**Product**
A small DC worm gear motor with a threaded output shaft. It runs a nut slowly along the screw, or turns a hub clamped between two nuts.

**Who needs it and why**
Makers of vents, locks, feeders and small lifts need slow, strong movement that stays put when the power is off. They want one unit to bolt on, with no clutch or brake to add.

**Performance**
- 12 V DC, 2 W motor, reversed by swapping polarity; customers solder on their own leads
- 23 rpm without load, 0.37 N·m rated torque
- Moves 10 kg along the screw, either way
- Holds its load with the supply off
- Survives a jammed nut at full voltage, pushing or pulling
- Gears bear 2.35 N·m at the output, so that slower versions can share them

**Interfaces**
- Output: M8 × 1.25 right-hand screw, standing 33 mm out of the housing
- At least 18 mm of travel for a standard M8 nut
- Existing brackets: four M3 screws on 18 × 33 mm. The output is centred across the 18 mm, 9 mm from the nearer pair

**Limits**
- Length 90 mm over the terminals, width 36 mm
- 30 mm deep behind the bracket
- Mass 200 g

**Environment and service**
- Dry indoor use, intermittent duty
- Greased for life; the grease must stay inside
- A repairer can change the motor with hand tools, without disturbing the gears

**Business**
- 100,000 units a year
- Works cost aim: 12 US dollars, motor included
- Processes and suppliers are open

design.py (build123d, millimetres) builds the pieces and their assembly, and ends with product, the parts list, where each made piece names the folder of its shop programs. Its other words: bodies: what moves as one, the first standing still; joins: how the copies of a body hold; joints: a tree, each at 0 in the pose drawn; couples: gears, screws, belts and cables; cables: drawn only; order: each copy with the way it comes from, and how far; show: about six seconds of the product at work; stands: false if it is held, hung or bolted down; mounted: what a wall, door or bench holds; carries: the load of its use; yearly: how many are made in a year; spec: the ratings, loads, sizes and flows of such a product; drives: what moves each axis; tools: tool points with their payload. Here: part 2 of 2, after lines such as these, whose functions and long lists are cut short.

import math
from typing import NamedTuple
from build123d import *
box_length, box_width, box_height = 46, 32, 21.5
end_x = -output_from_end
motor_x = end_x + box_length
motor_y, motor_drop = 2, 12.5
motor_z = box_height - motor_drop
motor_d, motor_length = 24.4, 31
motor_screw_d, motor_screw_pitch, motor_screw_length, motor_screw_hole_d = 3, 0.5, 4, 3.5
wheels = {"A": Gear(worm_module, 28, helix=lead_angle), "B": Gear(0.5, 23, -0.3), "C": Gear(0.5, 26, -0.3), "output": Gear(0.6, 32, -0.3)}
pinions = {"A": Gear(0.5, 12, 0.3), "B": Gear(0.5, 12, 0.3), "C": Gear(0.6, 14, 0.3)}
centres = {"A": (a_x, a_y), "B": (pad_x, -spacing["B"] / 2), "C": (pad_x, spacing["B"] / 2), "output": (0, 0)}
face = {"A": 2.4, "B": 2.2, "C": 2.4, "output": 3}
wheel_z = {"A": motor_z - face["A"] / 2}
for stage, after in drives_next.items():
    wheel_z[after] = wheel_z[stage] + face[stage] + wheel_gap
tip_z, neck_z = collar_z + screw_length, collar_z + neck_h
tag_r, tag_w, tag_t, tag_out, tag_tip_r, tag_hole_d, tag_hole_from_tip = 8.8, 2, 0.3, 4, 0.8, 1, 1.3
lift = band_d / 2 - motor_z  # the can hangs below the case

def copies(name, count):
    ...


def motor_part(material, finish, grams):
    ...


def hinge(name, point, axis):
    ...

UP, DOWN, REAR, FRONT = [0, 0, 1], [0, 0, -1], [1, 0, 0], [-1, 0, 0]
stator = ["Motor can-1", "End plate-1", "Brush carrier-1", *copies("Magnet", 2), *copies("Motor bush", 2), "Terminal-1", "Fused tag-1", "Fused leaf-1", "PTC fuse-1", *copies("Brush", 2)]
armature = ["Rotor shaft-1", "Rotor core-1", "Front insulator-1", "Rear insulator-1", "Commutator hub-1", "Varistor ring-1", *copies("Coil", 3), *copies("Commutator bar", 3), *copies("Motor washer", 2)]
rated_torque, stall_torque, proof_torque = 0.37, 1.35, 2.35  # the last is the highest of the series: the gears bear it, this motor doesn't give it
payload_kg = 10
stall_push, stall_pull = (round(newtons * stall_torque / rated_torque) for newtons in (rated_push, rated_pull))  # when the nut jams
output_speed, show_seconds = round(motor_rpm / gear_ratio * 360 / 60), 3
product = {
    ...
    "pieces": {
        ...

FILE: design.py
        "Motor washer": motor_part("PA6", "white plastic", 0.01),
    },
    "bodies": {
        "frame": ["Case-1"],
        # Shims and spacers float; each is counted to the body that it lies on
        "output": ["Output shaft-1", "Output gear-1", "Front shim-1"],
        "gear C": ["Gear C-1"],
        "gear B": ["Gear B-1"],
        "gear A": ["Pinion A-1", "Worm wheel-1"],
        "rotor": [*armature, "Worm-1"],
    },
    "joins": [
        ["Front bush-1", "Cover-1", "press"],
        ["Rear bush-1", "Case-1", "press"],
        *[[pin, "Cover-1", "press"] for pin in copies("Gear pin", 3)],
        ["Output gear-1", "Output shaft-1", "press"],
        ["Worm wheel-1", "Pinion A-1", "press"],
        ["Worm-1", "Rotor shaft-1", "press"],
        ["Label-1", "Case-1", "glue"],  # by its own adhesive backing
    ],
    "joints": [
        hinge("output", (0, 0, box_height), UP),
        *[hinge(f"gear {n}", (*centres[n], wheel_z[n] + face[n]), UP) for n in "CBA"],
        hinge("rotor", (motor_x, motor_y, motor_z), REAR),
    ],
    # The rotor drives and the output follows, never the other way; the train is listed back from the driven axis
    "couples": [
        {"follows": "gear C", "drive": "output", "ratio": -wheels["output"].teeth / pinions["C"].teeth, "between": ["Gear C-1", "Output gear-1"]},
        {"follows": "gear B", "drive": "gear C", "ratio": -wheels["C"].teeth / pinions["B"].teeth, "between": ["Gear B-1", "Gear C-1"]},
        {"follows": "gear A", "drive": "gear B", "ratio": -wheels["B"].teeth / pinions["A"].teeth, "between": ["Pinion A-1", "Gear B-1"]},
        {"follows": "rotor", "drive": "gear A", "ratio": wheels["A"].teeth, "between": ["Worm-1", "Worm wheel-1"]},
    ],
    "drives": [{"joint": "output", "by": ["Motor can-1", "Rotor shaft-1"], "rated": rated_torque, "peak": stall_torque, "speed": output_speed}],
    "tools": [{"on": "Output shaft-1", "at": [0, 0, tip_z + lift], "payload_kg": payload_kg}],
    # One rail: 12 V DC from the user's H-bridge (1.5 A, with a current limit), 0.32 A at rated torque and 1 A stalled, until the PTC fuse trips. Cutting it is the stop.
    # The motor is its only load: plus on Terminal-1, through brush, commutator and coils, back through the PTC fuse and out of Fused tag-1.
    # The product ends at these solder tags; it has no lead, board, encoder or brake, and the worm holds the load.
    "cables": [],
    # The train is built on the upturned cover. The case comes over it with the motor on, and the worm turns its wheel into mesh.
    "order": [
        {"put": ["Cover-1"]},
        {"put": ["Front bush-1", *copies("Gear pin", 3)], "from": DOWN, "travel": 24},
        {"group": "output", "steps": [{"put": ["Output shaft-1"]}, {"put": ["Output gear-1"], "from": UP, "travel": 48}, {"put": ["Front shim-1"], "from": UP, "travel": 40}]},
        {"put": ["@output"], "from": DOWN, "travel": 58},
        {"put": ["Gear C-1"], "from": DOWN, "travel": 20},
        {"put": ["Gear B-1"], "from": DOWN, "travel": 16},
        {"group": "gear A", "steps": [{"put": ["Pinion A-1"]}, {"put": ["Worm wheel-1"], "from": DOWN, "travel": 5}]},
        {"put": ["@gear A"], "from": DOWN, "travel": 14},
        {"put": [*copies("Spacer", 3), "Rear shim-1"], "from": DOWN, "travel": 14},
        {"group": "motor", "steps": [{"put": stator + armature}, {"put": ["Worm-1"], "from": FRONT, "travel": 12}]},
        *[{"group": f"motor screw {k}", "steps": [{"put": [f"Motor screw-{k}"]}, {"put": [f"Lock washer-{k}"], "from": REAR, "travel": 6}]} for k in (1, 2)],
        {"group": "case", "steps": [
            {"put": ["Case-1"]},
            {"put": ["Rear bush-1"], "from": UP, "travel": 20},
            {"put": ["@motor"], "from": REAR, "travel": 16},
            *[{"put": [f"@motor screw {k}"], "path": [[-motor_screw_length, 0, 0], [0, 0, 22]]} for k in (1, 2)],
        ]},
        {"put": ["@case"], "from": DOWN, "travel": 24},
        {"put": copies("Cover screw", 4), "from": UP, "travel": 12},
        {"put": ["Label-1"], "from": [0, -1, 0], "travel": 5},
    ],
    "show": [
        {"move": {"output": output_speed * show_seconds}, "seconds": show_seconds, "steady": True},
        {"move": {"output": 0}, "seconds": show_seconds, "steady": True},
    ],
    "carries": [{"on": ["Output shaft-1"], "newtons": payload_kg * 9.81}],
    "stands": False,
    "mounted": ["Cover-1"],
    "spec": {
        "size": [motor_x + motor_length + tag_out - end_x, box_width, tip_z + lift],
        "grams": 160,
        "volts": 12,
        "watts": 2,
        "mates": [["Output shaft-1", "M8"], ["Cover-1", "M3"]],
        "loads": [
            {"joint": "output", "newton_metres": proof_torque},
            {"on": "Output shaft-1", "newtons": stall_push, "way": DOWN, "at": [0, 0, tip_z + lift]},
            {"on": "Output shaft-1", "newtons": stall_pull, "way": UP, "at": [0, 0, tip_z + lift]},
        ],
    },
}
